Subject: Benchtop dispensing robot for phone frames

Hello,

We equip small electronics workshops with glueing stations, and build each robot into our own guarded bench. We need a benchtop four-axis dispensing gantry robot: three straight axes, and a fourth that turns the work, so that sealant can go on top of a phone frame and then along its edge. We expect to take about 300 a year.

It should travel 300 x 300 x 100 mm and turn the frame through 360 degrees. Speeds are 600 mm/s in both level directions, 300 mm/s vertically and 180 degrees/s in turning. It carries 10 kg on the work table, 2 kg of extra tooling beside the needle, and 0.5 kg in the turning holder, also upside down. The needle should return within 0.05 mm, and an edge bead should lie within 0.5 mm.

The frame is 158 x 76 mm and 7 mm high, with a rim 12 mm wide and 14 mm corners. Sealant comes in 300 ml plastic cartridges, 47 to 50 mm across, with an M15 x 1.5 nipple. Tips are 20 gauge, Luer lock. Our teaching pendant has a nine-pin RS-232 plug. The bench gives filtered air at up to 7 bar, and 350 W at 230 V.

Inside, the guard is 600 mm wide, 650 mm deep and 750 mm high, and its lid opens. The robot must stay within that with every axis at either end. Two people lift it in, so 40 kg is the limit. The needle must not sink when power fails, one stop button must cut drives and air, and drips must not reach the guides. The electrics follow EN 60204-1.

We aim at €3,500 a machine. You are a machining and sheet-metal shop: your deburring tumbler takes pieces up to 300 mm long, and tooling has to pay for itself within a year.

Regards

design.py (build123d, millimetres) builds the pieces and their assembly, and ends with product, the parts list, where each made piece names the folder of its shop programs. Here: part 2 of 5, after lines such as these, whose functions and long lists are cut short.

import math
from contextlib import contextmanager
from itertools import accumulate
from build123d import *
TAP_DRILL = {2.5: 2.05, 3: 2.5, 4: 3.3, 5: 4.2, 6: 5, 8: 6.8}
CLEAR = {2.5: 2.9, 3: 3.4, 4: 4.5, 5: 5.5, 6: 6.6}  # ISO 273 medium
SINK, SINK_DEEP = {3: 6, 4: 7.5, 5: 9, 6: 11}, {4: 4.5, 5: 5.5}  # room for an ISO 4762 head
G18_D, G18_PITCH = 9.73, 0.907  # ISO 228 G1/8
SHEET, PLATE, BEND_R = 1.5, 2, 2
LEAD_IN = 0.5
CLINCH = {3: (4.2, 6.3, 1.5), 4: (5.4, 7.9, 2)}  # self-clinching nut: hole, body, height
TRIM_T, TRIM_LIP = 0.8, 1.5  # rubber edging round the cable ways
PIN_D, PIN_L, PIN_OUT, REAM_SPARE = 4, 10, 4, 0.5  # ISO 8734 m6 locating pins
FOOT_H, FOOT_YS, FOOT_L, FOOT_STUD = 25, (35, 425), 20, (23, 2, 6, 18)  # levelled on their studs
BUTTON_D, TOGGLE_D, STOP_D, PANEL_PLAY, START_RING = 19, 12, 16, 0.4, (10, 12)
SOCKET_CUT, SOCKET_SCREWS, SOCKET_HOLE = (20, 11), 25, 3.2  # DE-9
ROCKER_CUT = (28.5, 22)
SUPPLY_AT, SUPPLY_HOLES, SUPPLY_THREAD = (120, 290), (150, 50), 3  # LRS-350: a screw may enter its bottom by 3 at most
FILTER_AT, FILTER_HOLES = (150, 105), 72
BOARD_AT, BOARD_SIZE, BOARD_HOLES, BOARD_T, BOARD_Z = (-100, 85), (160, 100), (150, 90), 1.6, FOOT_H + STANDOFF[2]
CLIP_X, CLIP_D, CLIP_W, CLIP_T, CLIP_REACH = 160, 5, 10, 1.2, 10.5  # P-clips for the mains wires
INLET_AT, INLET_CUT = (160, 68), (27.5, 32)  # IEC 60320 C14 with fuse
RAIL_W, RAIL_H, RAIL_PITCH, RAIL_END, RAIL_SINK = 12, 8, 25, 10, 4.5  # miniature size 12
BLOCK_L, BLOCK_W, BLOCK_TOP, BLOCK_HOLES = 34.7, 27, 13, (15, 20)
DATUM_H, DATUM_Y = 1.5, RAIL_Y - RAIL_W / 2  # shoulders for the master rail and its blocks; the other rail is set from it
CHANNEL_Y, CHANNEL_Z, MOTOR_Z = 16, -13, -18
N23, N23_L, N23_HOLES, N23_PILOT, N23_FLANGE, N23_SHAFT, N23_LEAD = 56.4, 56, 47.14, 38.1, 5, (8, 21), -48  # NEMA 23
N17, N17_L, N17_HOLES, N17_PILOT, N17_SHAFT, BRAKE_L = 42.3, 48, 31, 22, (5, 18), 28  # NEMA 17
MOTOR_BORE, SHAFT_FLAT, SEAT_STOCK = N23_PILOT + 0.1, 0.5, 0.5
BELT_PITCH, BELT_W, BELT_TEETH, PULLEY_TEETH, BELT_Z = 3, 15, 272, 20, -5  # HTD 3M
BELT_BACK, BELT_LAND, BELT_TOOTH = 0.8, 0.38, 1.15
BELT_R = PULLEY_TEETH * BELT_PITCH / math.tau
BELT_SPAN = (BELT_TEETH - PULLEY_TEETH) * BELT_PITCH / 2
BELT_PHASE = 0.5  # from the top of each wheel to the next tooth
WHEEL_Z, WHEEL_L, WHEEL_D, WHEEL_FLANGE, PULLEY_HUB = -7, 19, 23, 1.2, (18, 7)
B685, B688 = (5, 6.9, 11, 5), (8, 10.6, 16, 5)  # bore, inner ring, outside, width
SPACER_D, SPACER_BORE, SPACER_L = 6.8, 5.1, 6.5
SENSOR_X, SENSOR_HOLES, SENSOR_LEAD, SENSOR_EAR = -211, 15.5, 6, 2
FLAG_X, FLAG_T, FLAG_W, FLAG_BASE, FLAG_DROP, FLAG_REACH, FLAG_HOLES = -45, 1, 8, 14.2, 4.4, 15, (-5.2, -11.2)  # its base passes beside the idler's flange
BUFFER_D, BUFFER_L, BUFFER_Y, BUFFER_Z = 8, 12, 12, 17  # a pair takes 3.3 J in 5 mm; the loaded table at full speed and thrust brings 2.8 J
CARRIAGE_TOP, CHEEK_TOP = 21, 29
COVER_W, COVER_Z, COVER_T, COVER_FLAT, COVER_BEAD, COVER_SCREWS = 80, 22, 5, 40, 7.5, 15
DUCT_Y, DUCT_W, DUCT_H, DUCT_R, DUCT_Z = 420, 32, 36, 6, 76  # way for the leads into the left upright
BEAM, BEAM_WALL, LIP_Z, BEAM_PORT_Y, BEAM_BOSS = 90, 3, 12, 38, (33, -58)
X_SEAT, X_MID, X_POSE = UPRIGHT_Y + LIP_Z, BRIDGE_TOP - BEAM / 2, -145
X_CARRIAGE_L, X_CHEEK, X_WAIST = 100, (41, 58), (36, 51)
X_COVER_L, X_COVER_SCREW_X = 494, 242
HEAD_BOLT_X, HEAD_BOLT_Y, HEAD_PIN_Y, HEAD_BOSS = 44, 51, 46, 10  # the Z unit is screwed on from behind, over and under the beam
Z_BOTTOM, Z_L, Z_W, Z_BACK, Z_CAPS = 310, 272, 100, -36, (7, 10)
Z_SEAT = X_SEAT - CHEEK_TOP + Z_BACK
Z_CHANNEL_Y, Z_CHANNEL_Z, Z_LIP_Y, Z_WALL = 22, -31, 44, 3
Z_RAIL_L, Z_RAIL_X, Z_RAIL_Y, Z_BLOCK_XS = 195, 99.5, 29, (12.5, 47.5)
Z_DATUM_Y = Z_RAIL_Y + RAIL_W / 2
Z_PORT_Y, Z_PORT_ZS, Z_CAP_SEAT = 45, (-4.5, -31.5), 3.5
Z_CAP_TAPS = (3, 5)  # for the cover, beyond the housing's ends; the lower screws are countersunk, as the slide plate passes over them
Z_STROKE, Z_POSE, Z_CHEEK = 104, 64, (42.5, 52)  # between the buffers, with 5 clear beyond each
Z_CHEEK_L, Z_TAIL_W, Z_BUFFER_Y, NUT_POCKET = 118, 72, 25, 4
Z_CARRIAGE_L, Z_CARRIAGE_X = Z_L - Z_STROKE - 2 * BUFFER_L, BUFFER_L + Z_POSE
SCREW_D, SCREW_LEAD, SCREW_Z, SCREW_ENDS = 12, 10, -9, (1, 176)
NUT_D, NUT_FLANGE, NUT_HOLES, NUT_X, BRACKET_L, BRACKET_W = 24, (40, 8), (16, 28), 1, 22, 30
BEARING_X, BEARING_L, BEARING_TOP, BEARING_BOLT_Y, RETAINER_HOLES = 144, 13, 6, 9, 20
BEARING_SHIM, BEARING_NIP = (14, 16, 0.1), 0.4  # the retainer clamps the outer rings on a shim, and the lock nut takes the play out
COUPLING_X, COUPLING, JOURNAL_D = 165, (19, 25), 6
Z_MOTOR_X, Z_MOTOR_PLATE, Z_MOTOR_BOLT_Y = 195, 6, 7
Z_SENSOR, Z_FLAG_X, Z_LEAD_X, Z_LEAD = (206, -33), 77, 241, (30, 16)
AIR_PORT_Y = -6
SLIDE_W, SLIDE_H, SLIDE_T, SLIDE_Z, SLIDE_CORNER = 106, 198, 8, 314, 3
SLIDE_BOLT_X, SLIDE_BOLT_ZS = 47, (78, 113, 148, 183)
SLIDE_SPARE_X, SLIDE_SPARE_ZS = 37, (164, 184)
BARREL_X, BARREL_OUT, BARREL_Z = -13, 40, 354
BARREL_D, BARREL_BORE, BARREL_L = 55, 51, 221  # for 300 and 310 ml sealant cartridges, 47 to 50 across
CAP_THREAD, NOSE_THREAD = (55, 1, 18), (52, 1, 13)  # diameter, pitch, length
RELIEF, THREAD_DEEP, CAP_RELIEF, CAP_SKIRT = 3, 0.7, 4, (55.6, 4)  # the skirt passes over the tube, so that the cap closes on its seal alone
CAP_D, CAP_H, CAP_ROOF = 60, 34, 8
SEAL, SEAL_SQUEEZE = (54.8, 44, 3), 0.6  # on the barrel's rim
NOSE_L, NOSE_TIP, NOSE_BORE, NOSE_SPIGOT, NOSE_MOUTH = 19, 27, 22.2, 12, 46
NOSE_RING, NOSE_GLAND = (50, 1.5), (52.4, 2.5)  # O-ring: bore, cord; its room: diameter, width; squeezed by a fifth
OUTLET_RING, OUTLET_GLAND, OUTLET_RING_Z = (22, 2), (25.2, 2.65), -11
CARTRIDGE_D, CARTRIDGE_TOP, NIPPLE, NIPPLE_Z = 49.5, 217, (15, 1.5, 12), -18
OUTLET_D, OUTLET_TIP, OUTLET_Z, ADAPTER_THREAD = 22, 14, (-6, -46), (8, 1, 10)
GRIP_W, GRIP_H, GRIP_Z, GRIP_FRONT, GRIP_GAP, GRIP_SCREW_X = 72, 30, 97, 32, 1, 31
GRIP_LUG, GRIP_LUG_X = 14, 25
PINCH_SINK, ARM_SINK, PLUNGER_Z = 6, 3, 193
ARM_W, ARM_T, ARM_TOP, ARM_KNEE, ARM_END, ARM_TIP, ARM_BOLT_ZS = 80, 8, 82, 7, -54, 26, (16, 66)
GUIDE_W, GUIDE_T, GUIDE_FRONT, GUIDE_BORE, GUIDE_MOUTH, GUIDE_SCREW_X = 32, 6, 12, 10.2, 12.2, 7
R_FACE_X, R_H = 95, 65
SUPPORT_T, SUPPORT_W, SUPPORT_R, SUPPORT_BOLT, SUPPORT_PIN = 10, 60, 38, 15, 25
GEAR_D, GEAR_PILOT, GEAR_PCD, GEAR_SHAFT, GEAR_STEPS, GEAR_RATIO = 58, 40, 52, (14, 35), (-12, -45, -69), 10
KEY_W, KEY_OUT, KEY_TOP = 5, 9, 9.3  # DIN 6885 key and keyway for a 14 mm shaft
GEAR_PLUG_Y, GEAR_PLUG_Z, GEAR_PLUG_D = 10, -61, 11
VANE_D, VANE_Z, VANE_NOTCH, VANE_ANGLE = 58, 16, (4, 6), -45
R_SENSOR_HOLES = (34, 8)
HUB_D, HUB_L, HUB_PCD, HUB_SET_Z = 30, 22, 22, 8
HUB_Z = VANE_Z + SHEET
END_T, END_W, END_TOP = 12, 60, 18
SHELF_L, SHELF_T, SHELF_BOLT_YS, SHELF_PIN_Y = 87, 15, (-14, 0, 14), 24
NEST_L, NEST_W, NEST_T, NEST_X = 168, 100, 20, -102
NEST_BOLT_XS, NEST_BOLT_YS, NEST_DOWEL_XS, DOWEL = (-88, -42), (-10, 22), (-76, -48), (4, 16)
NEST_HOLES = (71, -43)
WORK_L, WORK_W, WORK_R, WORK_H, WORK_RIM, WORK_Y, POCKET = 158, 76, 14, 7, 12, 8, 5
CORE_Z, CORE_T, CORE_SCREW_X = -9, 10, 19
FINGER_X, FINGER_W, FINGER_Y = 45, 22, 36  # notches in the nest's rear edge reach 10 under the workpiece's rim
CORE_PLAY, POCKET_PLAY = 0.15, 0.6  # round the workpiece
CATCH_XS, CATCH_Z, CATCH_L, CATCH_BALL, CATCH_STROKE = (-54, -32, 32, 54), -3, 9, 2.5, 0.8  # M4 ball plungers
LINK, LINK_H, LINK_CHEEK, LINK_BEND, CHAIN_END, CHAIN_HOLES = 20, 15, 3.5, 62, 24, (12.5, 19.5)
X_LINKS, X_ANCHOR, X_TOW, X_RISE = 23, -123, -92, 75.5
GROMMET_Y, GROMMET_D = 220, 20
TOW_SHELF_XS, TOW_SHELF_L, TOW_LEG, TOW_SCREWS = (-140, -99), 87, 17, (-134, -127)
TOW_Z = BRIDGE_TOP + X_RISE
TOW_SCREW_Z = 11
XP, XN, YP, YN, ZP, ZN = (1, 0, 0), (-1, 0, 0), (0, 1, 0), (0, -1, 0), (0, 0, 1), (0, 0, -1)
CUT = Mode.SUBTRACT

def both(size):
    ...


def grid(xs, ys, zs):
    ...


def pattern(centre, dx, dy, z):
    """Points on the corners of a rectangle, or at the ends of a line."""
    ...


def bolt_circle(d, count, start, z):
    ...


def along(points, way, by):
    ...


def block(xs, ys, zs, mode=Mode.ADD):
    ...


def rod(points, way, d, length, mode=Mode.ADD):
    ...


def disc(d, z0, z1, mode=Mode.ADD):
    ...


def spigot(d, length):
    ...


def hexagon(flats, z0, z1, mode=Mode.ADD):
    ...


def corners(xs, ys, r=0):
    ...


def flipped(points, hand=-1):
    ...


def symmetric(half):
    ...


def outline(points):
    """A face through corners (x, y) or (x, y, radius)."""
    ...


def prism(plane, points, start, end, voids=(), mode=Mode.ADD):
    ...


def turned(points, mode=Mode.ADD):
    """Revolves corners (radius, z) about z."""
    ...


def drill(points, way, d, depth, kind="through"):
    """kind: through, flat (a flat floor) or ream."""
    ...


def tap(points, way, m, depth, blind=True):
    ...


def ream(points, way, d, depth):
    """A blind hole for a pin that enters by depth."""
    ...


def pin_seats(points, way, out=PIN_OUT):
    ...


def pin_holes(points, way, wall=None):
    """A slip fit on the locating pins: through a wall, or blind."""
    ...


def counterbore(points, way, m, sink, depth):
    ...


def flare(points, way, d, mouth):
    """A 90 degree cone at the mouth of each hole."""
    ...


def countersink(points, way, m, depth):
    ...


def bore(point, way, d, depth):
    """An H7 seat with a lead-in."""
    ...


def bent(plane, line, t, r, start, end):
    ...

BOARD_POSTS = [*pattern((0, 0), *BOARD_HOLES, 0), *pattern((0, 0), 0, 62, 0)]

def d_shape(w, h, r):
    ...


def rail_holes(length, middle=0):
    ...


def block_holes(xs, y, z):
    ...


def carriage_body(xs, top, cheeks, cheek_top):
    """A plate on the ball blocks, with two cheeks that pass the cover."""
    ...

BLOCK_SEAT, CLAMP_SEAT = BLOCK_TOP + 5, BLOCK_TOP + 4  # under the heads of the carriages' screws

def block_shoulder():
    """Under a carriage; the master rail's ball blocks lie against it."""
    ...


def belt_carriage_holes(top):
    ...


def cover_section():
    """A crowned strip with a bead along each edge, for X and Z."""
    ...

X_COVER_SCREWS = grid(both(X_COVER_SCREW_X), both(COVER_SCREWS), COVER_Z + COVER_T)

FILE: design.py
def make_x_cover():
    with BuildPart() as cover:
        prism(Plane.YZ, cover_section()[0], *both(X_COVER_L / 2))
        drill(X_COVER_SCREWS, ZN, CLEAR[4], COVER_T)
    return cover.part


HEAD_BOLTS = grid(both(HEAD_BOLT_X), both(HEAD_BOLT_Y), BLOCK_TOP)
HEAD_PINS = grid(0, both(HEAD_PIN_Y), CHEEK_TOP)


def make_x_carriage():
    with BuildPart() as carriage:
        carriage_body(both(X_CARRIAGE_L / 2), CARRIAGE_TOP, X_CHEEK, CHEEK_TOP)
        for hand in (-1, 1):
            prism(Plane.XY, corners(both(X_WAIST[0]), sorted((hand * X_WAIST[1], hand * BEAM)), 11), BLOCK_TOP, CHEEK_TOP, mode=CUT)
        block_shoulder()
        belt_carriage_holes(CARRIAGE_TOP)
        pin_seats(HEAD_PINS, ZN)
        counterbore(HEAD_BOLTS, ZP, 5, SINK_DEEP[5], CHEEK_TOP - BLOCK_TOP)
    return carriage.part


TOW_LINE = [(0, TOW_LEG), (0, -PLATE), (TOW_SHELF_L, -PLATE)]
TOW_NUTS = grid([X_TOW - x for x in CHAIN_HOLES], DUCT_Y - Z_SEAT + Z_BACK, -PLATE)


def make_chain_bracket():
    """Carries the X chain's moving end; y from the Z housing's back, z from its shelf."""
    with BuildPart() as bracket:
        bent(Plane.YZ, TOW_LINE, PLATE, BEND_R, *TOW_SHELF_XS)
        drill(grid(TOW_SCREWS, PLATE, TOW_SCREW_Z), YN, CLEAR[3], PLATE)
        drill(TOW_NUTS, ZP, CLINCH[3][0], PLATE)
    return bracket.part


# ================================================================ Z
def z_section(stock=0):
    edge, inner, back = Z_W / 2, Z_W / 2 - Z_WALL, Z_BACK + Z_WALL
    wall, channel = [(edge, Z_BACK, 1.5), (edge, LIP_Z, 1.5), (Z_LIP_Y, LIP_Z, 0.5)], [(Z_CHANNEL_Y, stock), (Z_CHANNEL_Y, Z_CHANNEL_Z + stock)]
    shoulder = [(Z_LIP_Y, DATUM_H), (Z_DATUM_Y - stock, DATUM_H), (Z_DATUM_Y - stock, stock)]
    outer = wall + shoulder + channel + flipped(wall + [(Z_LIP_Y, stock)] + channel)
    boss = (2 * HEAD_BOLT_X - edge, Z_BACK + HEAD_BOSS)
    void = [(Z_CHANNEL_Y + Z_WALL, back, 1), (boss[0], back, 1), (*boss, 2), (inner, boss[1], 0.5), (inner, -12, 1), (inner - 6, -6, 1), (Z_CHANNEL_Y + Z_WALL, -6, 1)]
    return outer, [void, flipped(void)]


BEARING_BOLTS = grid(BEARING_X + BEARING_L / 2, both(BEARING_BOLT_Y), Z_BACK)
Z_MOTOR_BOLTS = grid(Z_MOTOR_X - Z_MOTOR_PLATE / 2, both(Z_MOTOR_BOLT_Y), Z_BACK)
Z_LEAD_WAY = corners([Z_LEAD_X + x for x in both(Z_LEAD[0] / 2)], both(Z_LEAD[1] / 2), 6)


def make_z_housing():
    outer, voids = z_section()
    wall = Z_CHANNEL_Z - Z_BACK
    with BuildPart() as housing:
        prism(Plane.YZ, outer, 0, Z_L, voids)
        tap(grid(rail_holes(Z_RAIL_L, Z_RAIL_X), both(Z_RAIL_Y), 0), ZN, 3, 6, False)
        tap(pattern(Z_SENSOR, 0, SENSOR_HOLES, 0), ZN, 2.5, 5)
        drill([(*Z_SENSOR, 0)], ZN, SENSOR_LEAD, -Z_BACK)
        drill([(*Z_SENSOR, Z_BACK)], ZP, SINK[6], Z_WALL - SHEET, "flat")  # seat of the grommet
        tap(grid([X_MID - Z_BOTTOM + y for y in both(HEAD_BOLT_Y)], both(HEAD_BOLT_X), Z_BACK), ZP, 5, HEAD_BOSS, False)
        pin_holes(grid([X_MID - Z_BOTTOM + y for y in both(HEAD_PIN_Y)], 0, Z_BACK), ZP, wall)
        countersink(BEARING_BOLTS, ZP, 4, wall)
        countersink(Z_MOTOR_BOLTS, ZP, 3, wall)
        tap(grid(TOW_Z + TOW_SCREW_Z - Z_BOTTOM, [X_POSE - x for x in TOW_SCREWS], Z_BACK), ZP, 3, wall, False)
        prism(Plane.XY, Z_LEAD_WAY, Z_BACK, Z_CHANNEL_Z, mode=CUT)
        for x, way in ((0, XP), (Z_L, XN)):
            tap(grid(x, both(Z_PORT_Y), Z_PORT_ZS), way, 3, 8)
    return housing.part


def z_cap(t, cover_tap, way):
    """x = 0 lies on the housing's end; way leads into the housing."""
    out = -way[0] * t
    prism(Plane.YZ, corners(both(Z_W / 2), (Z_BACK, COVER_Z), 1.5), *sorted((0, out)))
    counterbore(grid(out, both(Z_PORT_Y), Z_PORT_ZS), way, 3, t - Z_CAP_SEAT, t)
    tap(grid(out, both(Z_BUFFER_Y), BUFFER_Z), way, 3, t, False)
    tap(grid(-way[0] * cover_tap, both(COVER_SCREWS), COVER_Z), ZN, 3, 7)


def make_z_bottom_cap():
    with BuildPart() as cap:
        z_cap(Z_CAPS[0], Z_CAP_TAPS[0], XP)
        drill([(0, y, z) for y, z, _ in pattern((0, SCREW_Z), *NUT_HOLES, 0)], XN, SINK[5], NUT_POCKET, "flat")  # room for the ball nut's screws
    return cap.part


def make_z_top_cap():
    """Also leads air from the tee at its back to the spare outlet in front."""
    front, back = [(Z_CAPS[1] / 2, AIR_PORT_Y, COVER_Z)], [(Z_CAPS[1] / 2, AIR_PORT_Y, Z_BACK)]
    with BuildPart() as cap:
        z_cap(Z_CAPS[1], Z_CAP_TAPS[1], XN)
        for port, way in ((front, ZN), (back, ZP)):
            drill(port, way, TAP_DRILL[5], (COVER_Z - Z_BACK) / 2)
            tap(port, way, 5, 6)
    return cap.part


Z_COVER_XS = (-Z_CAPS[0], Z_L + Z_CAPS[1])
Z_LOWER_SCREWS = grid(-Z_CAP_TAPS[0], both(COVER_SCREWS), COVER_Z + COVER_T)
Z_UPPER_SCREWS = grid(Z_L + Z_CAP_TAPS[1], both(COVER_SCREWS), COVER_Z + COVER_T)
Z_COVER_NOTCH = corners((Z_L, Z_COVER_XS[1] + 5), [AIR_PORT_Y + y for y in both(5)], 4)


def make_z_cover():
    with BuildPart() as cover:
        prism(Plane.YZ, cover_section()[0], *Z_COVER_XS)
        countersink(Z_LOWER_SCREWS, ZN, 3, COVER_T)
        drill(Z_UPPER_SCREWS, ZN, CLEAR[3], COVER_T)
        prism(Plane.XY, Z_COVER_NOTCH, COVER_Z, COVER_Z + COVER_T, mode=CUT)
    return cover.part


# The next four pieces are drawn about the ball screw, with z up and -y to the front.
Z_FLOOR = SCREW_Z - Z_CHANNEL_Z
BEARING_PAIR = 2 * B688[3] + BEARING_SHIM[2]


def make_z_motor_plate():
    with BuildPart() as plate:
        prism(Plane.XY, symmetric([(16.5, -21), (21, -16.5), (21, Z_FLOOR)]), -Z_MOTOR_PLATE, 0)
        bore((0, 0, 0), ZN, N17_PILOT + 0.1, Z_MOTOR_PLATE)
        drill(pattern((0, 0), N17_HOLES, N17_HOLES, 0), ZN, CLEAR[3], Z_MOTOR_PLATE)
        tap(grid(both(Z_MOTOR_BOLT_Y), Z_FLOOR, -Z_MOTOR_PLATE / 2), YN, 3, 7)
    return plate.part


def make_z_bearing_block():
    with BuildPart() as housing:
        block(both(BRACKET_W / 2), (SCREW_Z - BEARING_TOP, Z_FLOOR), (0, BEARING_L))
        drill([(0, 0, BEARING_L)], ZN, 14, BEARING_L)
        bore((0, 0, BEARING_L), ZN, B688[2], BEARING_PAIR - BEARING_NIP)
        tap(pattern((0, 0), RETAINER_HOLES, RETAINER_HOLES, BEARING_L), ZN, 3, 7)
        tap(grid(both(BEARING_BOLT_Y), Z_FLOOR, BEARING_L / 2), YN, 4, 7)
    return housing.part


def make_bearing_retainer():
    with BuildPart() as retainer:
        with BuildSketch():
            RectangleRounded(28, 28, 2)
            Circle(7, mode=CUT)
        extrude(amount=PLATE)
        drill(pattern((0, 0), RETAINER_HOLES, RETAINER_HOLES, PLATE), ZN, CLEAR[3], PLATE)
    return retainer.part


BRACKET_BOLT_ZS = (6, 16)


def make_nut_bracket():
    front = SCREW_Z - BLOCK_TOP
    with BuildPart() as bracket:
        block(both(BRACKET_W / 2), (front, 18), (0, BRACKET_L))
        bore((0, 0, 0), ZP, NUT_D + 0.5, BRACKET_L)  # the nut finds the screw's line before it is tightened
        tap(pattern((0, 0), *NUT_HOLES, 0), ZP, 4, 10)
        tap(grid(0, front, BRACKET_BOLT_ZS), YP, 4, 11, False)
    return bracket.part


BRACKET_BOLTS = grid([NUT_X + z for z in BRACKET_BOLT_ZS], 0, CARRIAGE_TOP)


def make_z_carriage():
    t = CARRIAGE_TOP - BLOCK_TOP
    with BuildPart() as carriage:
        carriage_body((0, Z_CARRIAGE_L), CARRIAGE_TOP, Z_CHEEK, CHEEK_TOP)
        for hand in (-1, 1):  # only a tail under the cover runs on to the upper buffers
            prism(Plane.XY, corners((Z_CHEEK_L, Z_L), sorted((hand * Z_TAIL_W / 2, hand * Z_W)), 6), BLOCK_TOP, CHEEK_TOP, mode=CUT)
        counterbore(block_holes(Z_BLOCK_XS, Z_RAIL_Y, CARRIAGE_TOP), ZN, 3, CARRIAGE_TOP - BLOCK_SEAT, t)
        counterbore(BRACKET_BOLTS, ZN, 4, CARRIAGE_TOP - CLAMP_SEAT, t)
        tap(grid(Z_FLAG_X, [Z_SENSOR[1] - y for y in FLAG_HOLES], CARRIAGE_TOP), ZN, 3, t, False)
        tap(grid([SLIDE_Z + z - Z_BOTTOM - Z_CARRIAGE_X for z in SLIDE_BOLT_ZS], both(SLIDE_BOLT_X), CHEEK_TOP), ZN, 4, 9)
    return carriage.part


SLIDE_BOLTS = grid(both(SLIDE_BOLT_X), 0, SLIDE_BOLT_ZS)
# on the slide plate's face, from the barrel's origin
GRIP_BOLTS = [*grid(both(GRIP_LUG_X), BARREL_OUT, GRIP_Z - GRIP_LUG / 2), (0, BARREL_OUT, GRIP_Z + GRIP_H - 8)]
ARM_BOLTS = grid(0, BARREL_OUT, ARM_BOLT_ZS)


def make_slide_plate():
    """Origin in the middle of its lower front edge."""
    with BuildPart() as plate:
        block(both(SLIDE_W / 2), (0, SLIDE_T), (0, SLIDE_H))
        chamfer(plate.edges().filter_by(Axis.Y), SLIDE_CORNER)
        counterbore(SLIDE_BOLTS, YP, 4, SINK_DEEP[4], SLIDE_T)
        tap(grid(both(SLIDE_SPARE_X), 0, SLIDE_SPARE_ZS), YP, 4, SLIDE_T, False)
        tap(along(GRIP_BOLTS + ARM_BOLTS, (BARREL_X, -BARREL_OUT, BARREL_Z - SLIDE_Z), 1), YP, 5, SLIDE_T, False)
    return plate.part


# ================================================================ barrel and its holder, all about the barrel's origin
def make_barrel_saddle():
    top = GRIP_Z + GRIP_H
    with BuildPart() as saddle:
        block(both(GRIP_W / 2), (GRIP_GAP, BARREL_OUT), (GRIP_Z, top))
        block(both(GRIP_W / 2), (BARREL_OUT - ARM_T, BARREL_OUT), (GRIP_Z - GRIP_LUG, GRIP_Z))
        disc(BARREL_D, GRIP_Z, top, CUT)
        drill(GRIP_BOLTS, YN, CLEAR[5], ARM_T)
        drill(along(GRIP_BOLTS[2:], YN, ARM_T + 5), YP, SINK[5], ARM_SINK + 5, "flat")
        tap(grid(both(GRIP_SCREW_X), GRIP_GAP, GRIP_Z + GRIP_H / 2), YP, 4, 12)
    return saddle.part


PINCH_SCREWS = grid(both(GRIP_SCREW_X), -GRIP_FRONT, GRIP_Z + GRIP_H / 2)


def make_barrel_clamp():
    with BuildPart() as clamp:
        block(both(GRIP_W / 2), (-GRIP_FRONT, -GRIP_GAP), (GRIP_Z, GRIP_Z + GRIP_H))
        disc(BARREL_D, GRIP_Z, GRIP_Z + GRIP_H, CUT)
        counterbore(PINCH_SCREWS, YP, 4, PINCH_SINK, GRIP_FRONT - GRIP_GAP)
    return clamp.part


GUIDE_SCREWS = grid(both(GUIDE_SCREW_X), BARREL_OUT - ARM_T / 2, ARM_END)


def make_guide_arm():
    with BuildPart() as arm:
        prism(Plane.XZ, symmetric([(ARM_TIP / 2, ARM_END), (ARM_W / 2, ARM_KNEE, 20), (ARM_W / 2, ARM_TOP, 2)]), -BARREL_OUT, ARM_T - BARREL_OUT)
        counterbore(along(ARM_BOLTS, YN, ARM_T), YP, 5, ARM_SINK, ARM_T)
        tap(GUIDE_SCREWS, ZP, 3, 7)
    return arm.part


GUIDE_MID = ARM_END - GUIDE_T / 2


def make_needle_guide():
    with BuildPart() as guide:
        prism(Plane.XY, symmetric([(GUIDE_W / 2, -GUIDE_FRONT, 8), (GUIDE_W / 2, GUIDE_FRONT, 20), (ARM_TIP / 2, BARREL_OUT)]), ARM_END - GUIDE_T, ARM_END)
        drill([(0, 0, ARM_END)], ZN, GUIDE_BORE, GUIDE_T)
        flare([(0, 0, ARM_END)], ZN, GUIDE_BORE, GUIDE_MOUTH)  # leads the Luer collar in
        drill(GUIDE_SCREWS, ZN, CLEAR[3], GUIDE_T)
        tap([(GUIDE_W / 2, 0, GUIDE_MID)], XN, 3, 13, False)
    return guide.part


BARREL_MOUTH = [(NOSE_GLAND[0] / 2 + 0.3, 0), (NOSE_GLAND[0] / 2, 0.6), (NOSE_GLAND[0] / 2, RELIEF)]  # lead-in and bore for the nose's O-ring


def make_barrel():
    """Sealed at cap, nose and outlet, it holds the pressure; the air stands all round the cartridge, whose wall carries none."""
    r, low, low_l = BARREL_D / 2, NOSE_THREAD[0] / 2, NOSE_THREAD[2]
    root, neck = r - THREAD_DEEP, BARREL_L - CAP_THREAD[2]
    with BuildPart() as barrel:
        turned([(r, 0), (r, neck - RELIEF), (root, neck - RELIEF), (root, neck), (r, neck), (r, BARREL_L - THREAD_DEEP), (root, BARREL_L), (BARREL_BORE / 2, BARREL_L),
                (BARREL_BORE / 2, low_l + RELIEF), (low + 0.2, low_l + RELIEF), (low + 0.2, low_l), (low, low_l), (low, RELIEF), *BARREL_MOUTH[::-1]])
    return barrel.part


def make_barrel_cap():
    """Origin in its mouth."""
    r, deep, skirt = CAP_THREAD[0] / 2, CAP_H - CAP_ROOF, CAP_SKIRT[0] / 2
    with BuildPart() as cap:
        turned([(skirt, 0), (CAP_D / 2 - 0.5, 0), (CAP_D / 2, 0.5), (CAP_D / 2, CAP_H - 1), (CAP_D / 2 - 1, CAP_H), (G18_D / 2, CAP_H), (G18_D / 2, deep),
                (r + 0.2, deep), (r + 0.2, deep - CAP_RELIEF), (r, deep - CAP_RELIEF), (r, CAP_SKIRT[1]), (skirt, CAP_SKIRT[1])])
    return cap.part


def make_cap_seal():
    with BuildPart() as seal:
        turned(corners((SEAL[1] / 2, SEAL[0] / 2), (0, SEAL[2])))
    return seal.part


NOSE_SEAT = NOSE_SPIGOT - (NOSE_MOUTH - NOSE_BORE) / 2
OUTLET_GROOVE = [OUTLET_RING_Z + z for z in both(OUTLET_GLAND[1] / 2)]


def make_barrel_nose():
    """Its inner cone carries the cartridge's shoulder; one O-ring seals it in the barrel, and one on the outlet."""
    r, root, w = NOSE_THREAD[0] / 2, NOSE_RING[0] / 2, NOSE_GLAND[1]
    with BuildPart() as nose:
        turned([(NOSE_BORE / 2, -NOSE_L), (NOSE_TIP / 2, -NOSE_L), (BARREL_D / 2, -3), (BARREL_D / 2, 0), (root, 0), (root, w), (r, w),
                (r, NOSE_SPIGOT - THREAD_DEEP), (r - THREAD_DEEP, NOSE_SPIGOT), (NOSE_MOUTH / 2, NOSE_SPIGOT), (NOSE_BORE / 2, NOSE_SEAT)])
        disc(OUTLET_GLAND[0], *OUTLET_GROOVE, CUT)
    return nose.part


def make_outlet():
    """Screws on the cartridge's M15 x 1.5 nipple and seals on its end."""
    top, low = OUTLET_Z
    r, (d, pitch, length) = NIPPLE[0] / 2, ADAPTER_THREAD
    with BuildPart() as outlet:
        turned([(d / 2, low), (OUTLET_TIP / 2, low), (OUTLET_D / 2, -NOSE_L), (OUTLET_D / 2, top - 0.5), (OUTLET_D / 2 - 0.5, top), (r, top), (r, NIPPLE_Z + RELIEF),
                (r + 0.2, NIPPLE_Z + RELIEF), (r + 0.2, NIPPLE_Z), ((d - pitch) / 2, NIPPLE_Z), ((d - pitch) / 2, low + length), (d / 2, low + length)])
    return outlet.part


# ================================================================ R
GEAR_BOLTS = bolt_circle(GEAR_PCD, 4, 0, SUPPORT_T)
R_SENSOR_SCREWS = [tuple((Rot(0, 0, VANE_ANGLE) * Pos(p)).position) for p in grid(R_SENSOR_HOLES[0], both(R_SENSOR_HOLES[1]), SUPPORT_T)]


def make_r_support():
    with BuildPart() as support:
        with BuildSketch() as face:
            Circle(SUPPORT_R)
            Rectangle(SUPPORT_W, R_H, align=(Align.CENTER, Align.MAX))
            fillet(face.vertices().filter_by_position(Axis.Y, 1 - R_H, -1), 6)
        extrude(amount=SUPPORT_T)
        bore((0, 0, 0), ZP, GEAR_PILOT, SUPPORT_T)  # H7 for the gearhead's pilot
        drill(along(GEAR_BOLTS, ZN, SUPPORT_T), ZP, CLEAR[5], SUPPORT_T)
        tap(R_SENSOR_SCREWS, ZN, 2.5, 6)
        tap(grid(both(SUPPORT_BOLT), -R_H, SUPPORT_T / 2), YP, 5, 10)
        pin_holes(grid(both(SUPPORT_PIN), -R_H, SUPPORT_T / 2), YP)
    return support.part


def make_homing_disc():
    with BuildPart() as vane:
        with BuildSketch():
            Circle(VANE_D / 2)
            Circle(GEAR_SHAFT[0] / 2 + 0.15, mode=CUT)
            Rectangle(KEY_TOP + 0.2, KEY_W + 0.4, align=(Align.MIN, Align.CENTER), mode=CUT)
            with PolarLocations(VANE_D / 2, 1, VANE_ANGLE):
                Rectangle(2 * VANE_NOTCH[1], VANE_NOTCH[0], mode=CUT)
        extrude(amount=SHEET)
        drill(bolt_circle(HUB_PCD, 2, 90, 0), ZP, CLEAR[3], SHEET)
    return vane.part


HUB_PIN = [(-HUB_PCD / 2, 0, HUB_L)]  # clocks the fixture


def make_r_hub():
    r = GEAR_SHAFT[0] / 2
    with BuildPart() as hub:
        turned([(r + LEAD_IN, 0), (HUB_D / 2, 0), (HUB_D / 2, HUB_L), (r + LEAD_IN, HUB_L), (r, HUB_L - LEAD_IN), (r, LEAD_IN)])
        block((0, KEY_TOP), both(KEY_W / 2), (0, HUB_L), CUT)
        tap(bolt_circle(HUB_PCD, 4, 45, HUB_L), ZN, 4, 10)
        tap(bolt_circle(HUB_PCD, 2, 90, 0), ZP, 3, 7)
        pin_seats(HUB_PIN, ZN)
        tap([(HUB_D / 2, 0, HUB_SET_Z)], XN, 4, 6, False)
    return hub.part


# The fixture is drawn from the middle of the hub's face, with the machine's axes.
SHELF_BOLTS = grid(0, SHELF_BOLT_YS, -NEST_T - SHELF_T / 2)
SHELF_DOWELS = grid(-END_T, both(SHELF_PIN_Y), -NEST_T - SHELF_T / 2)
HUB_BOLTS = [(-END_T, y, z) for y, z, _ in bolt_circle(HUB_PCD, 4, 45, 0)]
NEST_BOLTS = grid(NEST_BOLT_XS, NEST_BOLT_YS, CORE_Z)
NEST_DOWELS = grid(NEST_DOWEL_XS, 0, -NEST_T)
CORE_W, CORE_TOP = WORK_W - 2 * (WORK_RIM + CORE_PLAY), CORE_Z + CORE_T
CORE_SCREW = [(NEST_X + CORE_SCREW_X, WORK_Y, CORE_TOP)]
CATCHES = grid([NEST_X + x for x in CATCH_XS], WORK_Y + CORE_W / 2, CATCH_Z)


def work_outline(inset):
    return corners([NEST_X + x for x in both(WORK_L / 2 - inset)], [WORK_Y + y for y in both(WORK_W / 2 - inset)], WORK_R + 4 * (inset >= WORK_RIM) - inset)


def make_fixture_end():
    with BuildPart() as end:
        block((-END_T, 0), both(END_W / 2), (-NEST_T - SHELF_T, END_TOP))
        rod([(0, 0, 0)], XP, GEAR_SHAFT[0] - 0.1, HUB_Z + HUB_L - GEAR_SHAFT[1])  # pilot, seats on the shaft's end
        counterbore(HUB_BOLTS, XP, 4, SINK_DEEP[4], END_T)
        counterbore([(-END_T, 0, 0)], XP, 5, SINK_DEEP[5], END_T + HUB_Z + HUB_L - GEAR_SHAFT[1])
        counterbore(SHELF_BOLTS, XN, 5, SINK_DEEP[5], END_T)
        pin_holes(along(SHELF_DOWELS, XP, END_T), XN, END_T)
        pin_holes([(0, HUB_PCD / 2, 0)], XN)
    return end.part


def make_fixture_shelf():
    with BuildPart() as shelf:
        block((-END_T - SHELF_L, -END_T), both(END_W / 2), (-NEST_T - SHELF_T, -NEST_T))
        tap(grid(NEST_BOLT_XS, NEST_BOLT_YS, -NEST_T - SHELF_T), ZP, 5, SHELF_T, False)
        ream(SHELF_DOWELS, XN, DOWEL[0], DOWEL[1] / 2)
        drill(along(NEST_DOWELS, ZN, SHELF_T), ZP, DOWEL[0], SHELF_T, "ream")
        tap(along(SHELF_BOLTS, XN, END_T), XN, 5, 15)
    return shelf.part


def make_nest():
    under = NEST_T + CORE_Z
    with BuildPart() as nest:
        prism(Plane.XY, corners([NEST_X + x for x in both(NEST_L / 2)], both(NEST_W / 2), 1), -NEST_T, 0)
        prism(Plane.XY, work_outline(-POCKET_PLAY), -POCKET, 0, mode=CUT)
        prism(Plane.XY, work_outline(WORK_RIM), CORE_Z, 0, mode=CUT)
        drill(grid([NEST_X + x for x in both(NEST_HOLES[0])], NEST_HOLES[1], 0), ZN, CLEAR[6], NEST_T)
        for x in both(FINGER_X):
            prism(Plane.XY, corners([NEST_X + x + side for side in both(FINGER_W / 2)], (FINGER_Y, NEST_W), 6), -NEST_T, 0, mode=CUT)
        counterbore(NEST_BOLTS, ZN, 5, SINK_DEEP[5], under)
        pin_holes(NEST_DOWELS, ZP, under)
        tap(along(CORE_SCREW, ZN, CORE_T), ZN, 4, under, False)
    return nest.part


def make_nest_core():
    """Four ball plungers in its rear edge pull the workpiece against its front edge; their 28 N grip it with 6 N or more, against a rated load of 4.9 N."""
    with BuildPart() as core:
        prism(Plane.XY, work_outline(WORK_RIM + CORE_PLAY), CORE_Z, CORE_TOP)
        counterbore(CORE_SCREW, ZN, 4, SINK_DEEP[4], CORE_T)
        drill(along(CATCHES, YN, CORE_W), YP, CLEAR[4], CORE_W - CATCH_L - 1)  # way in for the plungers and their driver
        tap(CATCHES, YN, 4, CATCH_L + 1, False)
    return core.part


def make_motion_board():
    with BuildPart() as board:
        block(both(BOARD_SIZE[0] / 2), both(BOARD_SIZE[1] / 2), (0, BOARD_T))
        drill(BOARD_POSTS, ZP, 3.2, BOARD_T)
    return board.part


# ================================================================ bought parts
STANDARDS = {"Cap": "ISO4762", "Black": "ISO4762", "Button": "ISO7380", "Flat": "ISO10642", "Set": "ISO4026"}


def make_screw(kind, m, length):
    head, key = {2.5: (4.5, 2), 3: (5.5, 2.5), 4: (7, 3), 5: (8.5, 4), 6: (10, 5)}[m]
    r, tip = m / 2, 0.12 * m
    shank = [(0, -length), (r - tip, -length), (r, tip - length)]
    with BuildPart() as screw:
        if kind == "Button":
            turned(shank + [(r, 0), (0.95 * m, 0), (0.95 * m, 0.08 * m), (0.66 * m, 0.5 * m, 0.6 * m), (0.39 * m, 0.55 * m), (0, 0.55 * m)])
            hexagon(r + 0.5, 0.2 * m, m, CUT)
        elif kind == "Flat":
            turned(shank + [(r, -0.62 * m), (1.12 * m, 0), (0, 0)])
            hexagon(r + 0.5, -0.44 * m, 0, CUT)
        elif kind == "Set":
            turned(shank + [(r, 0), (0, 0)])
            hexagon(r, -2, 0, CUT)
        else:
            turned(shank + [(r, 0), (head / 2, 0), (head / 2, 0.9 * m), (0.45 * head, m), (0, m)])
            hexagon(key, 0.45 * m, m, CUT)
    return screw.part


def make_nut(d, flats, height):
    with BuildPart() as nut:
        hexagon(flats, 0, height)
        disc(d, 0, height, CUT)
    return nut.part


def make_nylon_nut(d, flats, height, top):
    with BuildPart() as nut:
        hexagon(flats, 0, height)
        turned([(0, height), (0.47 * flats, height), (0.4 * flats, top), (0, top)])
        disc(d, 0, top, CUT)
    return nut.part

def make_clinch_nut(m):
    hole, body, height = CLINCH[m]
    with BuildPart() as nut:
        turned([(m / 2, -0.9), (hole / 2, -0.9), (hole / 2, 0), (body / 2, 0), (body / 2, height), (m / 2, height)])
    return nut.part


def make_ring(inside, outside, length):
    with BuildPart() as ring:
        turned(corners((inside / 2, outside / 2), (0, length)))
    return ring.part


def make_inner_ring(inside, race, outside, width):
    return make_ring(inside, race, width)


def make_outer_ring(inside, race, outside, width):
    return make_ring(race + 0.4, outside, width)


def make_pin(d, length):
    with BuildPart() as pin:
        disc(d, 0, length)
        chamfer(pin.edges().filter_by(GeomType.CIRCLE).sort_by(Axis.Z)[-1], 0.4)
    return pin.part


def make_locating_pin():
    with BuildPart() as pin:
        disc(PIN_D, 0, PIN_L)
        chamfer(pin.edges().filter_by(GeomType.CIRCLE), 0.4)
    return pin.part


def make_o_ring(inside, cord):
    with BuildPart() as ring:
        Torus((inside + cord) / 2, cord / 2)
    return ring.part


def make_wire_clip():
    """Drawn closed; the wires run along y."""
    axis = [(0, -CLIP_W / 2, CLIP_D / 2 + CLIP_T)]
    with BuildPart() as clip:
        rod(axis, YP, CLIP_D + 2 * CLIP_T, CLIP_W)
        block((0, CLIP_REACH + CLIP_W / 2), both(CLIP_W / 2), (0, 2 * CLIP_T))
        rod(axis, YP, CLIP_D, CLIP_W, CUT)
        rod([(CLIP_REACH, 0, 0)], ZP, 4.4, 2 * CLIP_T, CUT)
    return clip.part


def make_dowel():
    """The ridges beside its three grooves bite into the laminate."""
    d, length = DOWEL
    with BuildPart() as pin:
        spigot(d, length)
        with PolarLocations(d / 2 - 0.2, 3):
            Cylinder(0.28, length / 2, align=(Align.CENTER, Align.CENTER, Align.MIN))
    return pin.part


def make_catch():
    with BuildPart() as sleeve:
        disc(4, -CATCH_L, 0)
        chamfer(sleeve.edges().filter_by(GeomType.CIRCLE), 0.3)
        disc(CATCH_BALL + 0.02, -5.5, 0, CUT)
        block(both(2), both(0.3), (-CATCH_L, 0.7 - CATCH_L), CUT)
    return sleeve.part


def make_catch_ball():
    with BuildPart() as ball, Locations((0, 0, CATCH_STROKE - CATCH_BALL / 2)):
        Sphere(CATCH_BALL / 2)
    return ball.part


def make_foot():
    d, plate = FOOT_STUD[:2]
    with BuildPart() as foot:
        turned([(0, -FOOT_L), (10.5, -FOOT_L, 1.5), (d / 2 + 1, 0), (d / 2, 0), (d / 2, -plate), (0, -plate)])
    return foot.part


def make_stud_plate(d, t, m, length):
    """The steel plate and stud that a rubber foot or buffer is bonded to."""
    with BuildPart() as stud:
        disc(d, -t, 0)
        disc(m, 0, length)
    return stud.part


def make_buffer():
    with BuildPart() as buffer:
        turned([(0, -BUFFER_L), (BUFFER_D / 2 - 0.5, -BUFFER_L), (BUFFER_D / 2, -1), (0, -1)])
    return buffer.part


def rail_section(play):
    w, n = RAIL_W / 2 + play, RAIL_W / 2 - 1 + play
    return symmetric([(w, 0), (w, 3.6), (n, 4.6), (n, 5.4), (w, 6.4), (w, RAIL_H + play)])


def make_rail(length):
    with BuildPart() as rail:
        prism(Plane.YZ, rail_section(0), *both(length / 2))
        with Locations(*grid(rail_holes(length), 0, RAIL_H)):
            CounterBoreHole(1.75, 3, RAIL_SINK)
    return rail.part


def make_ball_block():
    with BuildPart() as carriage:
        block(both(10.85), both(BLOCK_W / 2), (3, BLOCK_TOP))
        block(both(BLOCK_L / 2), both(BLOCK_W / 2 - 0.4), (3, BLOCK_TOP - 0.5))  # end caps and wipers
        prism(Plane.YZ, rail_section(0.03), *both(BLOCK_L), mode=CUT)
        rod(pattern((0, 0), *BLOCK_HOLES, BLOCK_TOP), ZN, 3, 3.5, CUT)
    return carriage.part


def octagon(side, corner):
    h = side / 2
    return symmetric([(h - corner, -h), (h, corner - h), (h, h - corner), (h - corner, h)])


def make_stepper():
    """NEMA 23; the flange lies on z = 0, the plug at +x."""
    holes = pattern((0, 0), N23_HOLES, N23_HOLES, 0)
    with BuildPart() as motor:
        prism(Plane.XY, corners(both(N23 / 2), both(N23 / 2), 4), -N23_FLANGE, 0)
        prism(Plane.XY, octagon(N23 - 0.8, 4), 14 - N23_L, -N23_FLANGE)
        prism(Plane.XY, octagon(N23, 4), -N23_L, 14 - N23_L)
        with BuildSketch(Plane.XY.offset(-N23_L)), GridLocations(N23_HOLES + 10.4, N23_HOLES + 10.4, 2, 2):
            RectangleRounded(20, 20, 4.8)
        extrude(amount=N23_L - N23_FLANGE, mode=CUT)
        spigot(N23_PILOT, 1.6)
        rod(holes, ZN, 5.1, N23_FLANGE, CUT)
        disc(N23_SHAFT[0] + 0.1, -45, 2, CUT)
        block((N23 / 2 - 1, N23 / 2 + 2), both(5), (N23_LEAD - 4, N23_LEAD + 4))
    return motor.part


def make_motor_shaft(d, length):
    with BuildPart() as shaft:
        turned([(0, -40), (d / 2, -40), (d / 2, length - 0.4), (d / 2 - 0.4, length), (0, length)])
        block(both(d), (d / 2 - SHAFT_FLAT, d), (4, length), CUT)
    return shaft.part


def make_z_stepper():
    """NEMA 17; the flange lies on z = 0."""
    with BuildPart() as motor:
        prism(Plane.XY, octagon(N17, 4.5), -N17_L, 0)
        spigot(N17_PILOT, 2)
        rod(pattern((0, 0), N17_HOLES, N17_HOLES, 0), ZN, 3, 4.5, CUT)
        disc(N17_SHAFT[0] + 0.1, -45, 2, CUT)
    return motor.part


def make_z_brake():
    with BuildPart() as brake:
        prism(Plane.XY, octagon(N17, 8), -N17_L - BRAKE_L, -N17_L)
    return brake.part


def toothed_wheel():
    r, top = BELT_R - BELT_LAND, WHEEL_Z + WHEEL_L
    groove = outline([(0.3, 1.3), (-1.25, 0.75), (-1.25, -0.75), (0.3, -1.3)])  # round grooves
    with BuildSketch(Plane.XY.offset(WHEEL_Z)) as teeth:
        Circle(r)
        with PolarLocations(r, PULLEY_TEETH, 90):
            add(groove, mode=CUT)
    extrude(teeth.sketch, WHEEL_L)
    disc(WHEEL_D, WHEEL_Z, WHEEL_Z + WHEEL_FLANGE)
    disc(WHEEL_D, top - WHEEL_FLANGE, top)


PULLEY_SET_Z = WHEEL_Z - PULLEY_HUB[1] / 2


def make_pulley():
    with BuildPart() as pulley:
        toothed_wheel()
        disc(PULLEY_HUB[0], WHEEL_Z - PULLEY_HUB[1], WHEEL_Z)
        disc(N23_SHAFT[0], MOTOR_Z, BLOCK_TOP, CUT)
        for way in (XP, YP):
            rod([(0, 0, PULLEY_SET_Z)], way, 4, PULLEY_HUB[0], CUT)
    return pulley.part


IDLER_BEARING_ZS = (WHEEL_Z, WHEEL_Z + B685[3] + SPACER_L)


def make_idler():
    with BuildPart() as idler:
        toothed_wheel()
        disc(9.5, WHEEL_Z, BLOCK_TOP, CUT)
        disc(B685[2] - 0.01, WHEEL_Z, WHEEL_Z + B685[3], CUT)
        disc(B685[2] - 0.01, IDLER_BEARING_ZS[1], BLOCK_TOP, CUT)
    return idler.part


def on_belt(s, out):
    """The point s along the pitch line from the idler's top, and so far outside it."""
    half = BELT_TEETH * BELT_PITCH / 2
    lap, s = divmod(s % (2 * half), half)
    turn = max(s - BELT_SPAN, 0) / BELT_R
    x, y = min(s, BELT_SPAN) + (BELT_R + out) * math.sin(turn), (BELT_R + out) * math.cos(turn)
    return (BELT_SPAN - x, -y) if lap else (x, y)


def make_belt():
    tooth = [(-1.05, -BELT_LAND), (-0.5, -BELT_LAND - BELT_TOOTH), (0.5, -BELT_LAND - BELT_TOOTH), (1.05, -BELT_LAND)]  # round teeth
    teeth = Wire.make_polygon([on_belt(BELT_PHASE + k * BELT_PITCH + s, out) for k in range(BELT_TEETH) for s, out in tooth])
    with BuildPart() as belt:
        with BuildSketch(mode=Mode.PRIVATE) as back, Locations((BELT_SPAN / 2, 0)):
            SlotCenterToCenter(BELT_SPAN, 2 * (BELT_R + BELT_BACK))
        extrude(Face(back.sketch.face().outer_wire(), [teeth]), BELT_W, dir=ZP)
    return belt.part


def make_home_sensor():
    """The lead leaves through its base."""
    with BuildPart() as sensor:
        prism(Plane.YZ, symmetric([(10.4, 0), (10.4, 2), (5, 2), (5, 11.5), (1.5, 11.5), (1.5, 4)]), *both(3.2))
        rod(pattern((0, 0), 0, SENSOR_HOLES, 2), ZN, CLEAR[2.5], 2, CUT)
    return sensor.part


def make_r_sensor():
    """Lies on its side; x is measured from the R axis."""
    r, y = R_SENSOR_HOLES
    slot = VANE_Z - SUPPORT_T + SHEET / 2
    with BuildPart() as sensor:
        block((22, 44), both(3.5), (0, 14))
        block((r - 3.5, r + 3.5), both(y + 3.5), (0, 2))
        block((22, VANE_D / 2 + 2), both(4), (slot - 2.5, slot + 2.5), CUT)
        rod(grid(r, both(y), 2), ZN, CLEAR[2.5], 2, CUT)
    return sensor.part


BEARING_END = BEARING_X + BEARING_L + BEARING_NIP
SHOULDER = BEARING_END - BEARING_PAIR


def make_ball_screw():
    (low, top), r = SCREW_ENDS, JOURNAL_D / 2
    with BuildPart() as screw:
        turned([(0, low), (SCREW_D / 2 - 1, low), (SCREW_D / 2, low + 1), (SCREW_D / 2, SHOULDER - 2), (5.2, SHOULDER - 2), (5.2, SHOULDER),
                (4, SHOULDER), (4, COUPLING_X - 0.5), (r, COUPLING_X - 0.5), (r, top - 0.4), (r - 0.4, top), (0, top)])
        block(both(r), (-r, SHAFT_FLAT - r), (COUPLING_X, top), CUT)  # flat for the coupling's set screw
    return screw.part


def make_ball_nut():
    with BuildPart() as nut:
        disc(NUT_FLANGE[0], -NUT_FLANGE[1], 0)
        block(both(BRACKET_W / 2), both(NUT_FLANGE[0]), both(NUT_FLANGE[1]), Mode.INTERSECT)
        spigot(NUT_D, BRACKET_L)
        disc(SCREW_D + 0.1, -NUT_FLANGE[1], BRACKET_L, CUT)
        rod(pattern((0, 0), *NUT_HOLES, 0), ZN, CLEAR[4], NUT_FLANGE[1], CUT)
    return nut.part


def make_lock_nut():
    with BuildPart() as nut:
        disc(10.4, 0, 2.5)
        hexagon(12, 2.5, 7)
        disc(8, 0, 7, CUT)
    return nut.part


COUPLING_SETS = ((4, JOURNAL_D / 2), (20, N17_SHAFT[0] / 2))  # for each hub: height of its two set screws, one on the flat, and the shaft's radius


def make_coupling():
    d, length = COUPLING
    with BuildPart() as coupling:
        turned([(3, 0), (d / 2, 0), (d / 2, length), (2.5, length), (2.5, 15), (3.5, 15), (3.5, 9), (3, 9)])
        for z, hand in ((9.5, 1), (11.5, -1), (13.5, 1)):  # the cuts that let it flex
            block((-hand * 5, hand * d), both(d), (z, z + 0.6), CUT)
        for way in (YN, XN):
            rod([(0, 0, z) for z, _ in COUPLING_SETS], way, 4, d, CUT)
    return coupling.part


GEAR_PORTS = (((0, GEAR_PLUG_Y, GEAR_PLUG_Z), XP), ((-GEAR_PLUG_Y, 0, GEAR_PLUG_Z), YP))  # for a key to the input's clamp screw


def make_gearhead():
    """Its output flange and motor adapter."""
    front, middle, back = GEAR_STEPS
    with BuildPart() as case:
        disc(GEAR_D, front, 0)
        spigot(GEAR_PILOT - 0.02, 3)
        disc(GEAR_D - 8, middle, front)
        prism(Plane.XY, corners(both(GEAR_D / 2), both(GEAR_D / 2), 4), back, middle)
        disc(17.1, middle, 3, CUT)
        disc(36, back, middle, CUT)
        disc(N23_PILOT + 0.02, back, back + 3, CUT)
        rod(along(GEAR_BOLTS, ZN, SUPPORT_T), ZN, 5, 11, CUT)
        rod(pattern((0, 0), N23_HOLES, N23_HOLES, back), ZP, 4, 8, CUT)
        for point, way in GEAR_PORTS:
            rod([point], way, GEAR_PLUG_D - 2, GEAR_D, CUT)
    return case.part


def make_gearhead_output():
    d, length = GEAR_SHAFT
    with BuildPart() as shaft:
        turned([(0, -30), (8.5, -30), (8.5, 4), (d / 2 - 0.005, 4), (d / 2 - 0.005, length - 0.5), (d / 2 - 0.5, length), (2.5, length), (2.5, length - 12), (0, length - 12)])
        with BuildSketch(Plane.YZ.offset(KEY_OUT - KEY_W)), Locations((0, length - 15.5)):
            SlotOverall(25, KEY_W - 0.02, rotation=90)
        extrude(amount=KEY_W)
    return shaft.part


def make_gearhead_input():
    back = GEAR_STEPS[2]
    with BuildPart() as sun:
        turned([(4, back + 3), (16, back + 3), (16, back + 13), (6, back + 13), (6, -30.5), (0, -30.5), (0, back + 21.5), (4, back + 21.5)])
        block(both(0.5), (0, 20), (back, back + 20), CUT)
        rod([(4, GEAR_PLUG_Y, GEAR_PLUG_Z)], XP, SINK[4], 20, CUT)
        rod([(0, GEAR_PLUG_Y, GEAR_PLUG_Z)], XP, CLEAR[4], 20, CUT)
        rod([(0, GEAR_PLUG_Y, GEAR_PLUG_Z)], XN, 4, 20, CUT)
    return sun.part


def make_gearhead_plug():
    with BuildPart() as plug:
        disc(GEAR_PLUG_D, 0, 0.6)
        disc(GEAR_PLUG_D - 2, -4, 0)
    return plug.part


def chain_plates(width, xs, pins, socket):
    """Both side plates: pins at x = 0, a socket at x = socket, each with room for its neighbour to swing up."""
    r, inner, outer = LINK_H / 2, width / 2, width / 2 + LINK_CHEEK
    split = (inner + outer) / 2
    for hand in (-1, 1):
        for a, b, eye, rooms in ((inner, split - 0.05, 0 if pins else None, [(socket, LINK_BEND)]), (split - 0.05, split + 0.05, None, [(socket, LINK_BEND), (0 if pins else None, 180 - LINK_BEND)]),
                                 (split + 0.05, outer, socket, [(0 if pins else None, 180 - LINK_BEND)])):
            with BuildSketch(Plane.XZ.offset(hand * a)) as layer:
                with Locations((sum(xs) / 2, 0)):
                    Rectangle(xs[1] - xs[0], LINK_H)
                for x, angle in rooms:
                    if x is not None:
                        with Locations(Pos(x, 0) * Rot(0, 0, angle) * Pos(r, 0)):
                            SlotCenterToCenter(LINK_H, LINK_H + 0.6, mode=CUT)
                if eye is not None:
                    with Locations((eye, 0)):
                        Circle(r - 0.1)
            extrude(layer.sketch, hand * (b - a))
        if pins:
            rod([(0, hand * inner, 0)], (0, hand, 0), 5, outer - inner)
    if socket is not None:
        rod([(socket, outer, 0)], YN, 5.4, 2 * outer, CUT)


def make_chain_link(width):
    with BuildPart() as link:
        chain_plates(width, (0, LINK), True, LINK)
        for hand in (-1, 1):
            block((5.5, LINK - 5.5), both(width / 2), (hand * 5.3, hand * (LINK_H / 2 - 0.2)))
    return link.part


TIE_X, TIE_W, TIE_ROOM, TONGUE = 4.5, 2.5, 1.1, (3.1, 5)


def tongue(width, hand):
    """The leads are tied to it, so that the chain doesn't pull at their plugs."""
    prism(Plane.XZ, [(hand * x, hand * z) for x, z in ((2, TONGUE[0]), (9.3, TONGUE[0]), (9.3, 6), (8, 6), (8, TONGUE[1]), (2, TONGUE[1]))], *both(width / 2 - TIE_ROOM))


def make_cable_tie(width):
    half = width / 2 - TIE_ROOM
    inside = [(half, -TONGUE[1]), (half, TONGUE[0], 2)]
    with BuildPart() as tie:
        prism(Plane.YZ, symmetric([(half + 1, -TONGUE[1] - 1, 1), (half + 1, TONGUE[0] + 1, 3)]), *both(TIE_W / 2), [symmetric(inside)])
        block(both(2.35), both(2.5), (TONGUE[0], TONGUE[0] + 3.6))
    return tie.part


def make_chain_anchor(width):
    with BuildPart() as anchor:
        chain_plates(width, (-CHAIN_END, 0), False, 0)
        block((-CHAIN_END, -8), both(width / 2), (-LINK_H / 2, PLATE - LINK_H / 2))
        tongue(width, -1)
        rod(grid([-x for x in CHAIN_HOLES], 0, 0), ZN, CLEAR[3], LINK_H, CUT)
    return anchor.part


def make_chain_tow(width):
    with BuildPart() as tow:
        chain_plates(width, (0, CHAIN_END), True, None)
        block((8, CHAIN_END), both(width / 2), (LINK_H / 2 - PLATE, LINK_H / 2))
        tongue(width, 1)
        rod(grid(CHAIN_HOLES, 0, 0), ZP, CLEAR[3], LINK_H, CUT)
    return tow.part


def make_grommet(hole, inside, outside, lip):
    r, rim, edge = hole / 2, outside / 2, 0.4 * lip
    with BuildPart() as grommet:
        turned([(inside / 2, -SHEET - lip, edge / 2), (rim, -SHEET - lip, edge), (rim, -SHEET, edge), (r, -SHEET), (r, 0), (rim, 0, edge), (rim, lip, edge), (inside / 2, lip, edge / 2)])
    return grommet.part


def make_membrane_grommet():
    """Its membrane is pierced for each lead and grips it, so that nothing falls or drips through the deck."""
    rim = make_grommet(GROMMET_D, 16, 25, 2)
    with BuildPart() as grommet:
        add(rim)
        disc(GROMMET_D, -1, 0)
        for lane, d in R_LEADS.items():
            rod([(LANES[lane], 0, 0)], ZN, d, 1, CUT)
    return grommet.part


def make_edging(w, h, r, wall):
    def way(by):
        return corners(both(w / 2 + by), both(h / 2 + by), r + by)

    with BuildPart() as edging:
        prism(Plane.XY, way(TRIM_LIP), -TRIM_T, wall + TRIM_T, [way(-TRIM_T)])
        prism(Plane.XY, way(2 * TRIM_LIP), 0, wall, [way(0)], CUT)
    return edging.part


TAB_L, TOGGLE_BUSH, TOGGLE_NUT = 7, 12 - SHEET, (14, 2.5)
BUTTON_TABS, STOP_TABS, TOGGLE_TABS = grid(both(4.75), 0, -30), grid(both(4), both(3.5), -28), grid(0, (-9.5, 0), -20 - SHEET)
ROCKER_TABS, INLET_PINS = grid((0, 10), both(5.5), -17), [(-7, 3), (7, 3), (0, 7)]
SUPPLY_TERMINALS = [(99, 9.5 * k, 17) for k in range(-4, 5)]  # three plus, three minus, earth, neutral, live
RELAY_TERMINALS, FUSE_TERMINALS = grid(both(22), (-21, -7, 7, 21), 15), grid(0, both(10), 15)
REGULATOR_PORTS = grid(both(10), -12, -34)


def tabs(points, w, length=TAB_L):
    with Locations(*points):
        Box(0.8, w, length, align=(Align.CENTER, Align.CENTER, Align.MAX))


def make_button():
    r = BUTTON_D / 2
    with BuildPart() as body:
        turned([(0, -30), (r - 1, -30), (r - 1, -16), (r, -16), (r, 0), (11, 0), (11, 1.2), (10.2, 2), (7.35, 2), (7.35, -3.1), (0, -3.1)])
        tabs(BUTTON_TABS, 2.8)
    return body.part


def make_button_cap():
    with BuildPart() as cap:
        turned([(0, -0.5), (7.25, -0.5), (7.25, 2.3, 0.3), (0, 2.3)])
    return cap.part


def make_start_cap():
    plain = make_button_cap()
    with BuildPart() as cap:
        add(plain)
        turned(corners([d / 2 for d in START_RING], (2, 3)), CUT)
    return cap.part


def make_stop_switch():
    r = STOP_D / 2
    with BuildPart() as body:
        turned([(0, -28), (r - 0.6, -28), (r - 0.6, -9.5), (r, -9.5), (r, 0), (10, 0), (10, 5, 1.2), (6.7, 5), (6.7, 0), (0, 0)])
        tabs(STOP_TABS, 2.8)
    return body.part


def make_stop_head():
    with BuildPart() as head:
        turned([(0, 4.2), (6.55, 4.2), (6.55, 13), (15, 13, 1.5), (15, 26, 7), (0, 27)])
    return head.part


def make_toggle():
    with BuildPart() as body:
        block(both(8.75), both(14.5), (-20 - SHEET, -SHEET))
        turned([(0, -SHEET), (TOGGLE_D / 2, -SHEET), (TOGGLE_D / 2, TOGGLE_BUSH, 0.8), (4.1, TOGGLE_BUSH), (4.1, 2.25), (0, 2.25)])
        tabs(TOGGLE_TABS, 6.3)
    return body.part


def make_toggle_lever():
    with BuildPart() as lever:
        Sphere(4)
        turned([(0, 0), (2, 0), (3.1, 21.7, 2.6), (0, 21.7)])
    return lever.part


def snaps(half, barb, panel):
    for hand in (-1, 1):
        prism(Plane.XZ, flipped([(half - 0.5, -panel), (half + barb, -panel), (half - 0.5, -panel - 7)], hand), -4, 4)


def make_rocker_switch():
    w, h = ROCKER_CUT
    with BuildPart() as housing:
        prism(Plane.XY, corners(both(15.5), both(12.5), 1), 0, 2.2)
        block(both(w / 2 - 0.15), both(h / 2 - 0.15), (-17, 0))
        snaps(w / 2, 0.5, SHEET + 0.05)
        block(both(12), both(9.5), (-5, 3), CUT)
        tabs(ROCKER_TABS, 6.3, 9)
    return housing.part


def make_rocker():
    with BuildPart() as rocker:
        prism(Plane.XZ, [(-11.5, -1), (11.5, -1), (11.5, 2.6), (0, 2.6), (-11, 6)], *both(9.45))
    return rocker.part


def make_pendant_socket():
    """DE-9, fitted from behind the panel."""
    with BuildPart() as socket:
        prism(Plane.XY, corners(both(15.4), both(6.25), 1), -SHEET - 3, -SHEET)
        prism(Plane.XY, d_shape(19, 10, 2), -10, 3.5)
        prism(Plane.XY, d_shape(17.6, 8.6, 1.5), -SHEET, 4, mode=CUT)
        rod(pattern((0, 0), SOCKET_SCREWS, 0, 0), ZN, 3, 6, CUT)
    return socket.part


def make_pendant_insert():
    with BuildPart() as insert:
        prism(Plane.XY, d_shape(17.6, 8.6, 1.5), -SHEET, 4)
        rod([(2.77 * k / 2, 1.42 * (-1) ** k, 4) for k in range(-4, 5)], ZN, 1.1, 4, CUT)
    return insert.part


def make_jack_screw():
    with BuildPart() as screw:
        hexagon(5, 0, 4.8)
        disc(3, -5, 0)
        disc(2.8, 1, 5, CUT)
    return screw.part


def make_mains_inlet():
    w, h = INLET_CUT
    with BuildPart() as inlet:
        prism(Plane.XY, corners(both(15.5), both(18), 2), 0, 3)
        prism(Plane.XY, corners(both(w / 2 - 0.2), both(h / 2 - 0.2), 2.3), -24, 0)
        snaps(w / 2, 0.6, SHEET + 0.05)
        prism(Plane.XY, symmetric([(12.3, -3.3), (12.3, 8.3), (7.3, 13.3)]), -13.5, 3, mode=CUT)
        prism(Plane.XY, corners(both(12), (-14.2, -6.2)), 1.5, 3, [corners(both(11.5), (-13.7, -6.7))], CUT)  # fuse drawer
        for x, y in INLET_PINS:
            block((x - 1, x + 1), (y - 2, y + 2), (-14, 1.5))
        tabs([(x, y, -24) for x, y in INLET_PINS], 6.3, 8)
    return inlet.part


def make_supply():
    with BuildPart() as supply:
        prism(Plane.XZ, [(-107.5, 0), (107.5, 0), (107.5, 6), (90.5, 6), (90.5, 30), (-107.5, 30)], *both(57.5))
        rod([(-45, 0, 30)], ZN, 58, 1, CUT)  # fan
        with Locations((35, 0, 30)), GridLocations(8, 0, 10, 1):
            Box(3, 80, 2, mode=CUT)
        rod(pattern((0, 0), *SUPPLY_HOLES, 0), ZP, 4, SUPPLY_THREAD + 1, CUT)
    return supply.part


def make_supply_terminals():
    with BuildPart() as strip:
        block((92, 106), both(44), (6, 20))
        rod(SUPPLY_TERMINALS, ZP, 7, 3, CUT)
    return strip.part


def eared_case(w, holes, height, ear=5):
    """A case on a base with two ears along y."""
    prism(Plane.XY, corners(both(w / 2), both(holes / 2 + ear), 3), 0, PLATE)
    block(both(w / 2), both(holes / 2 - 7), (0, height))
    rod(pattern((0, 0), 0, holes, PLATE), ZN, CLEAR[4], PLATE, CUT)


def make_mains_filter():
    with BuildPart() as case:
        eared_case(44, FILTER_HOLES, 28)
    return case.part


def make_filter_terminals():
    face = FILTER_HOLES / 2 - 7
    with BuildPart() as terminals:
        block(both(18), (face, face + 1.5), (13, 23))
        for x in both(12):
            block((x - 3.15, x + 3.15), (face, FILTER_HOLES / 2), (17.6, 18.4))
    return terminals.part
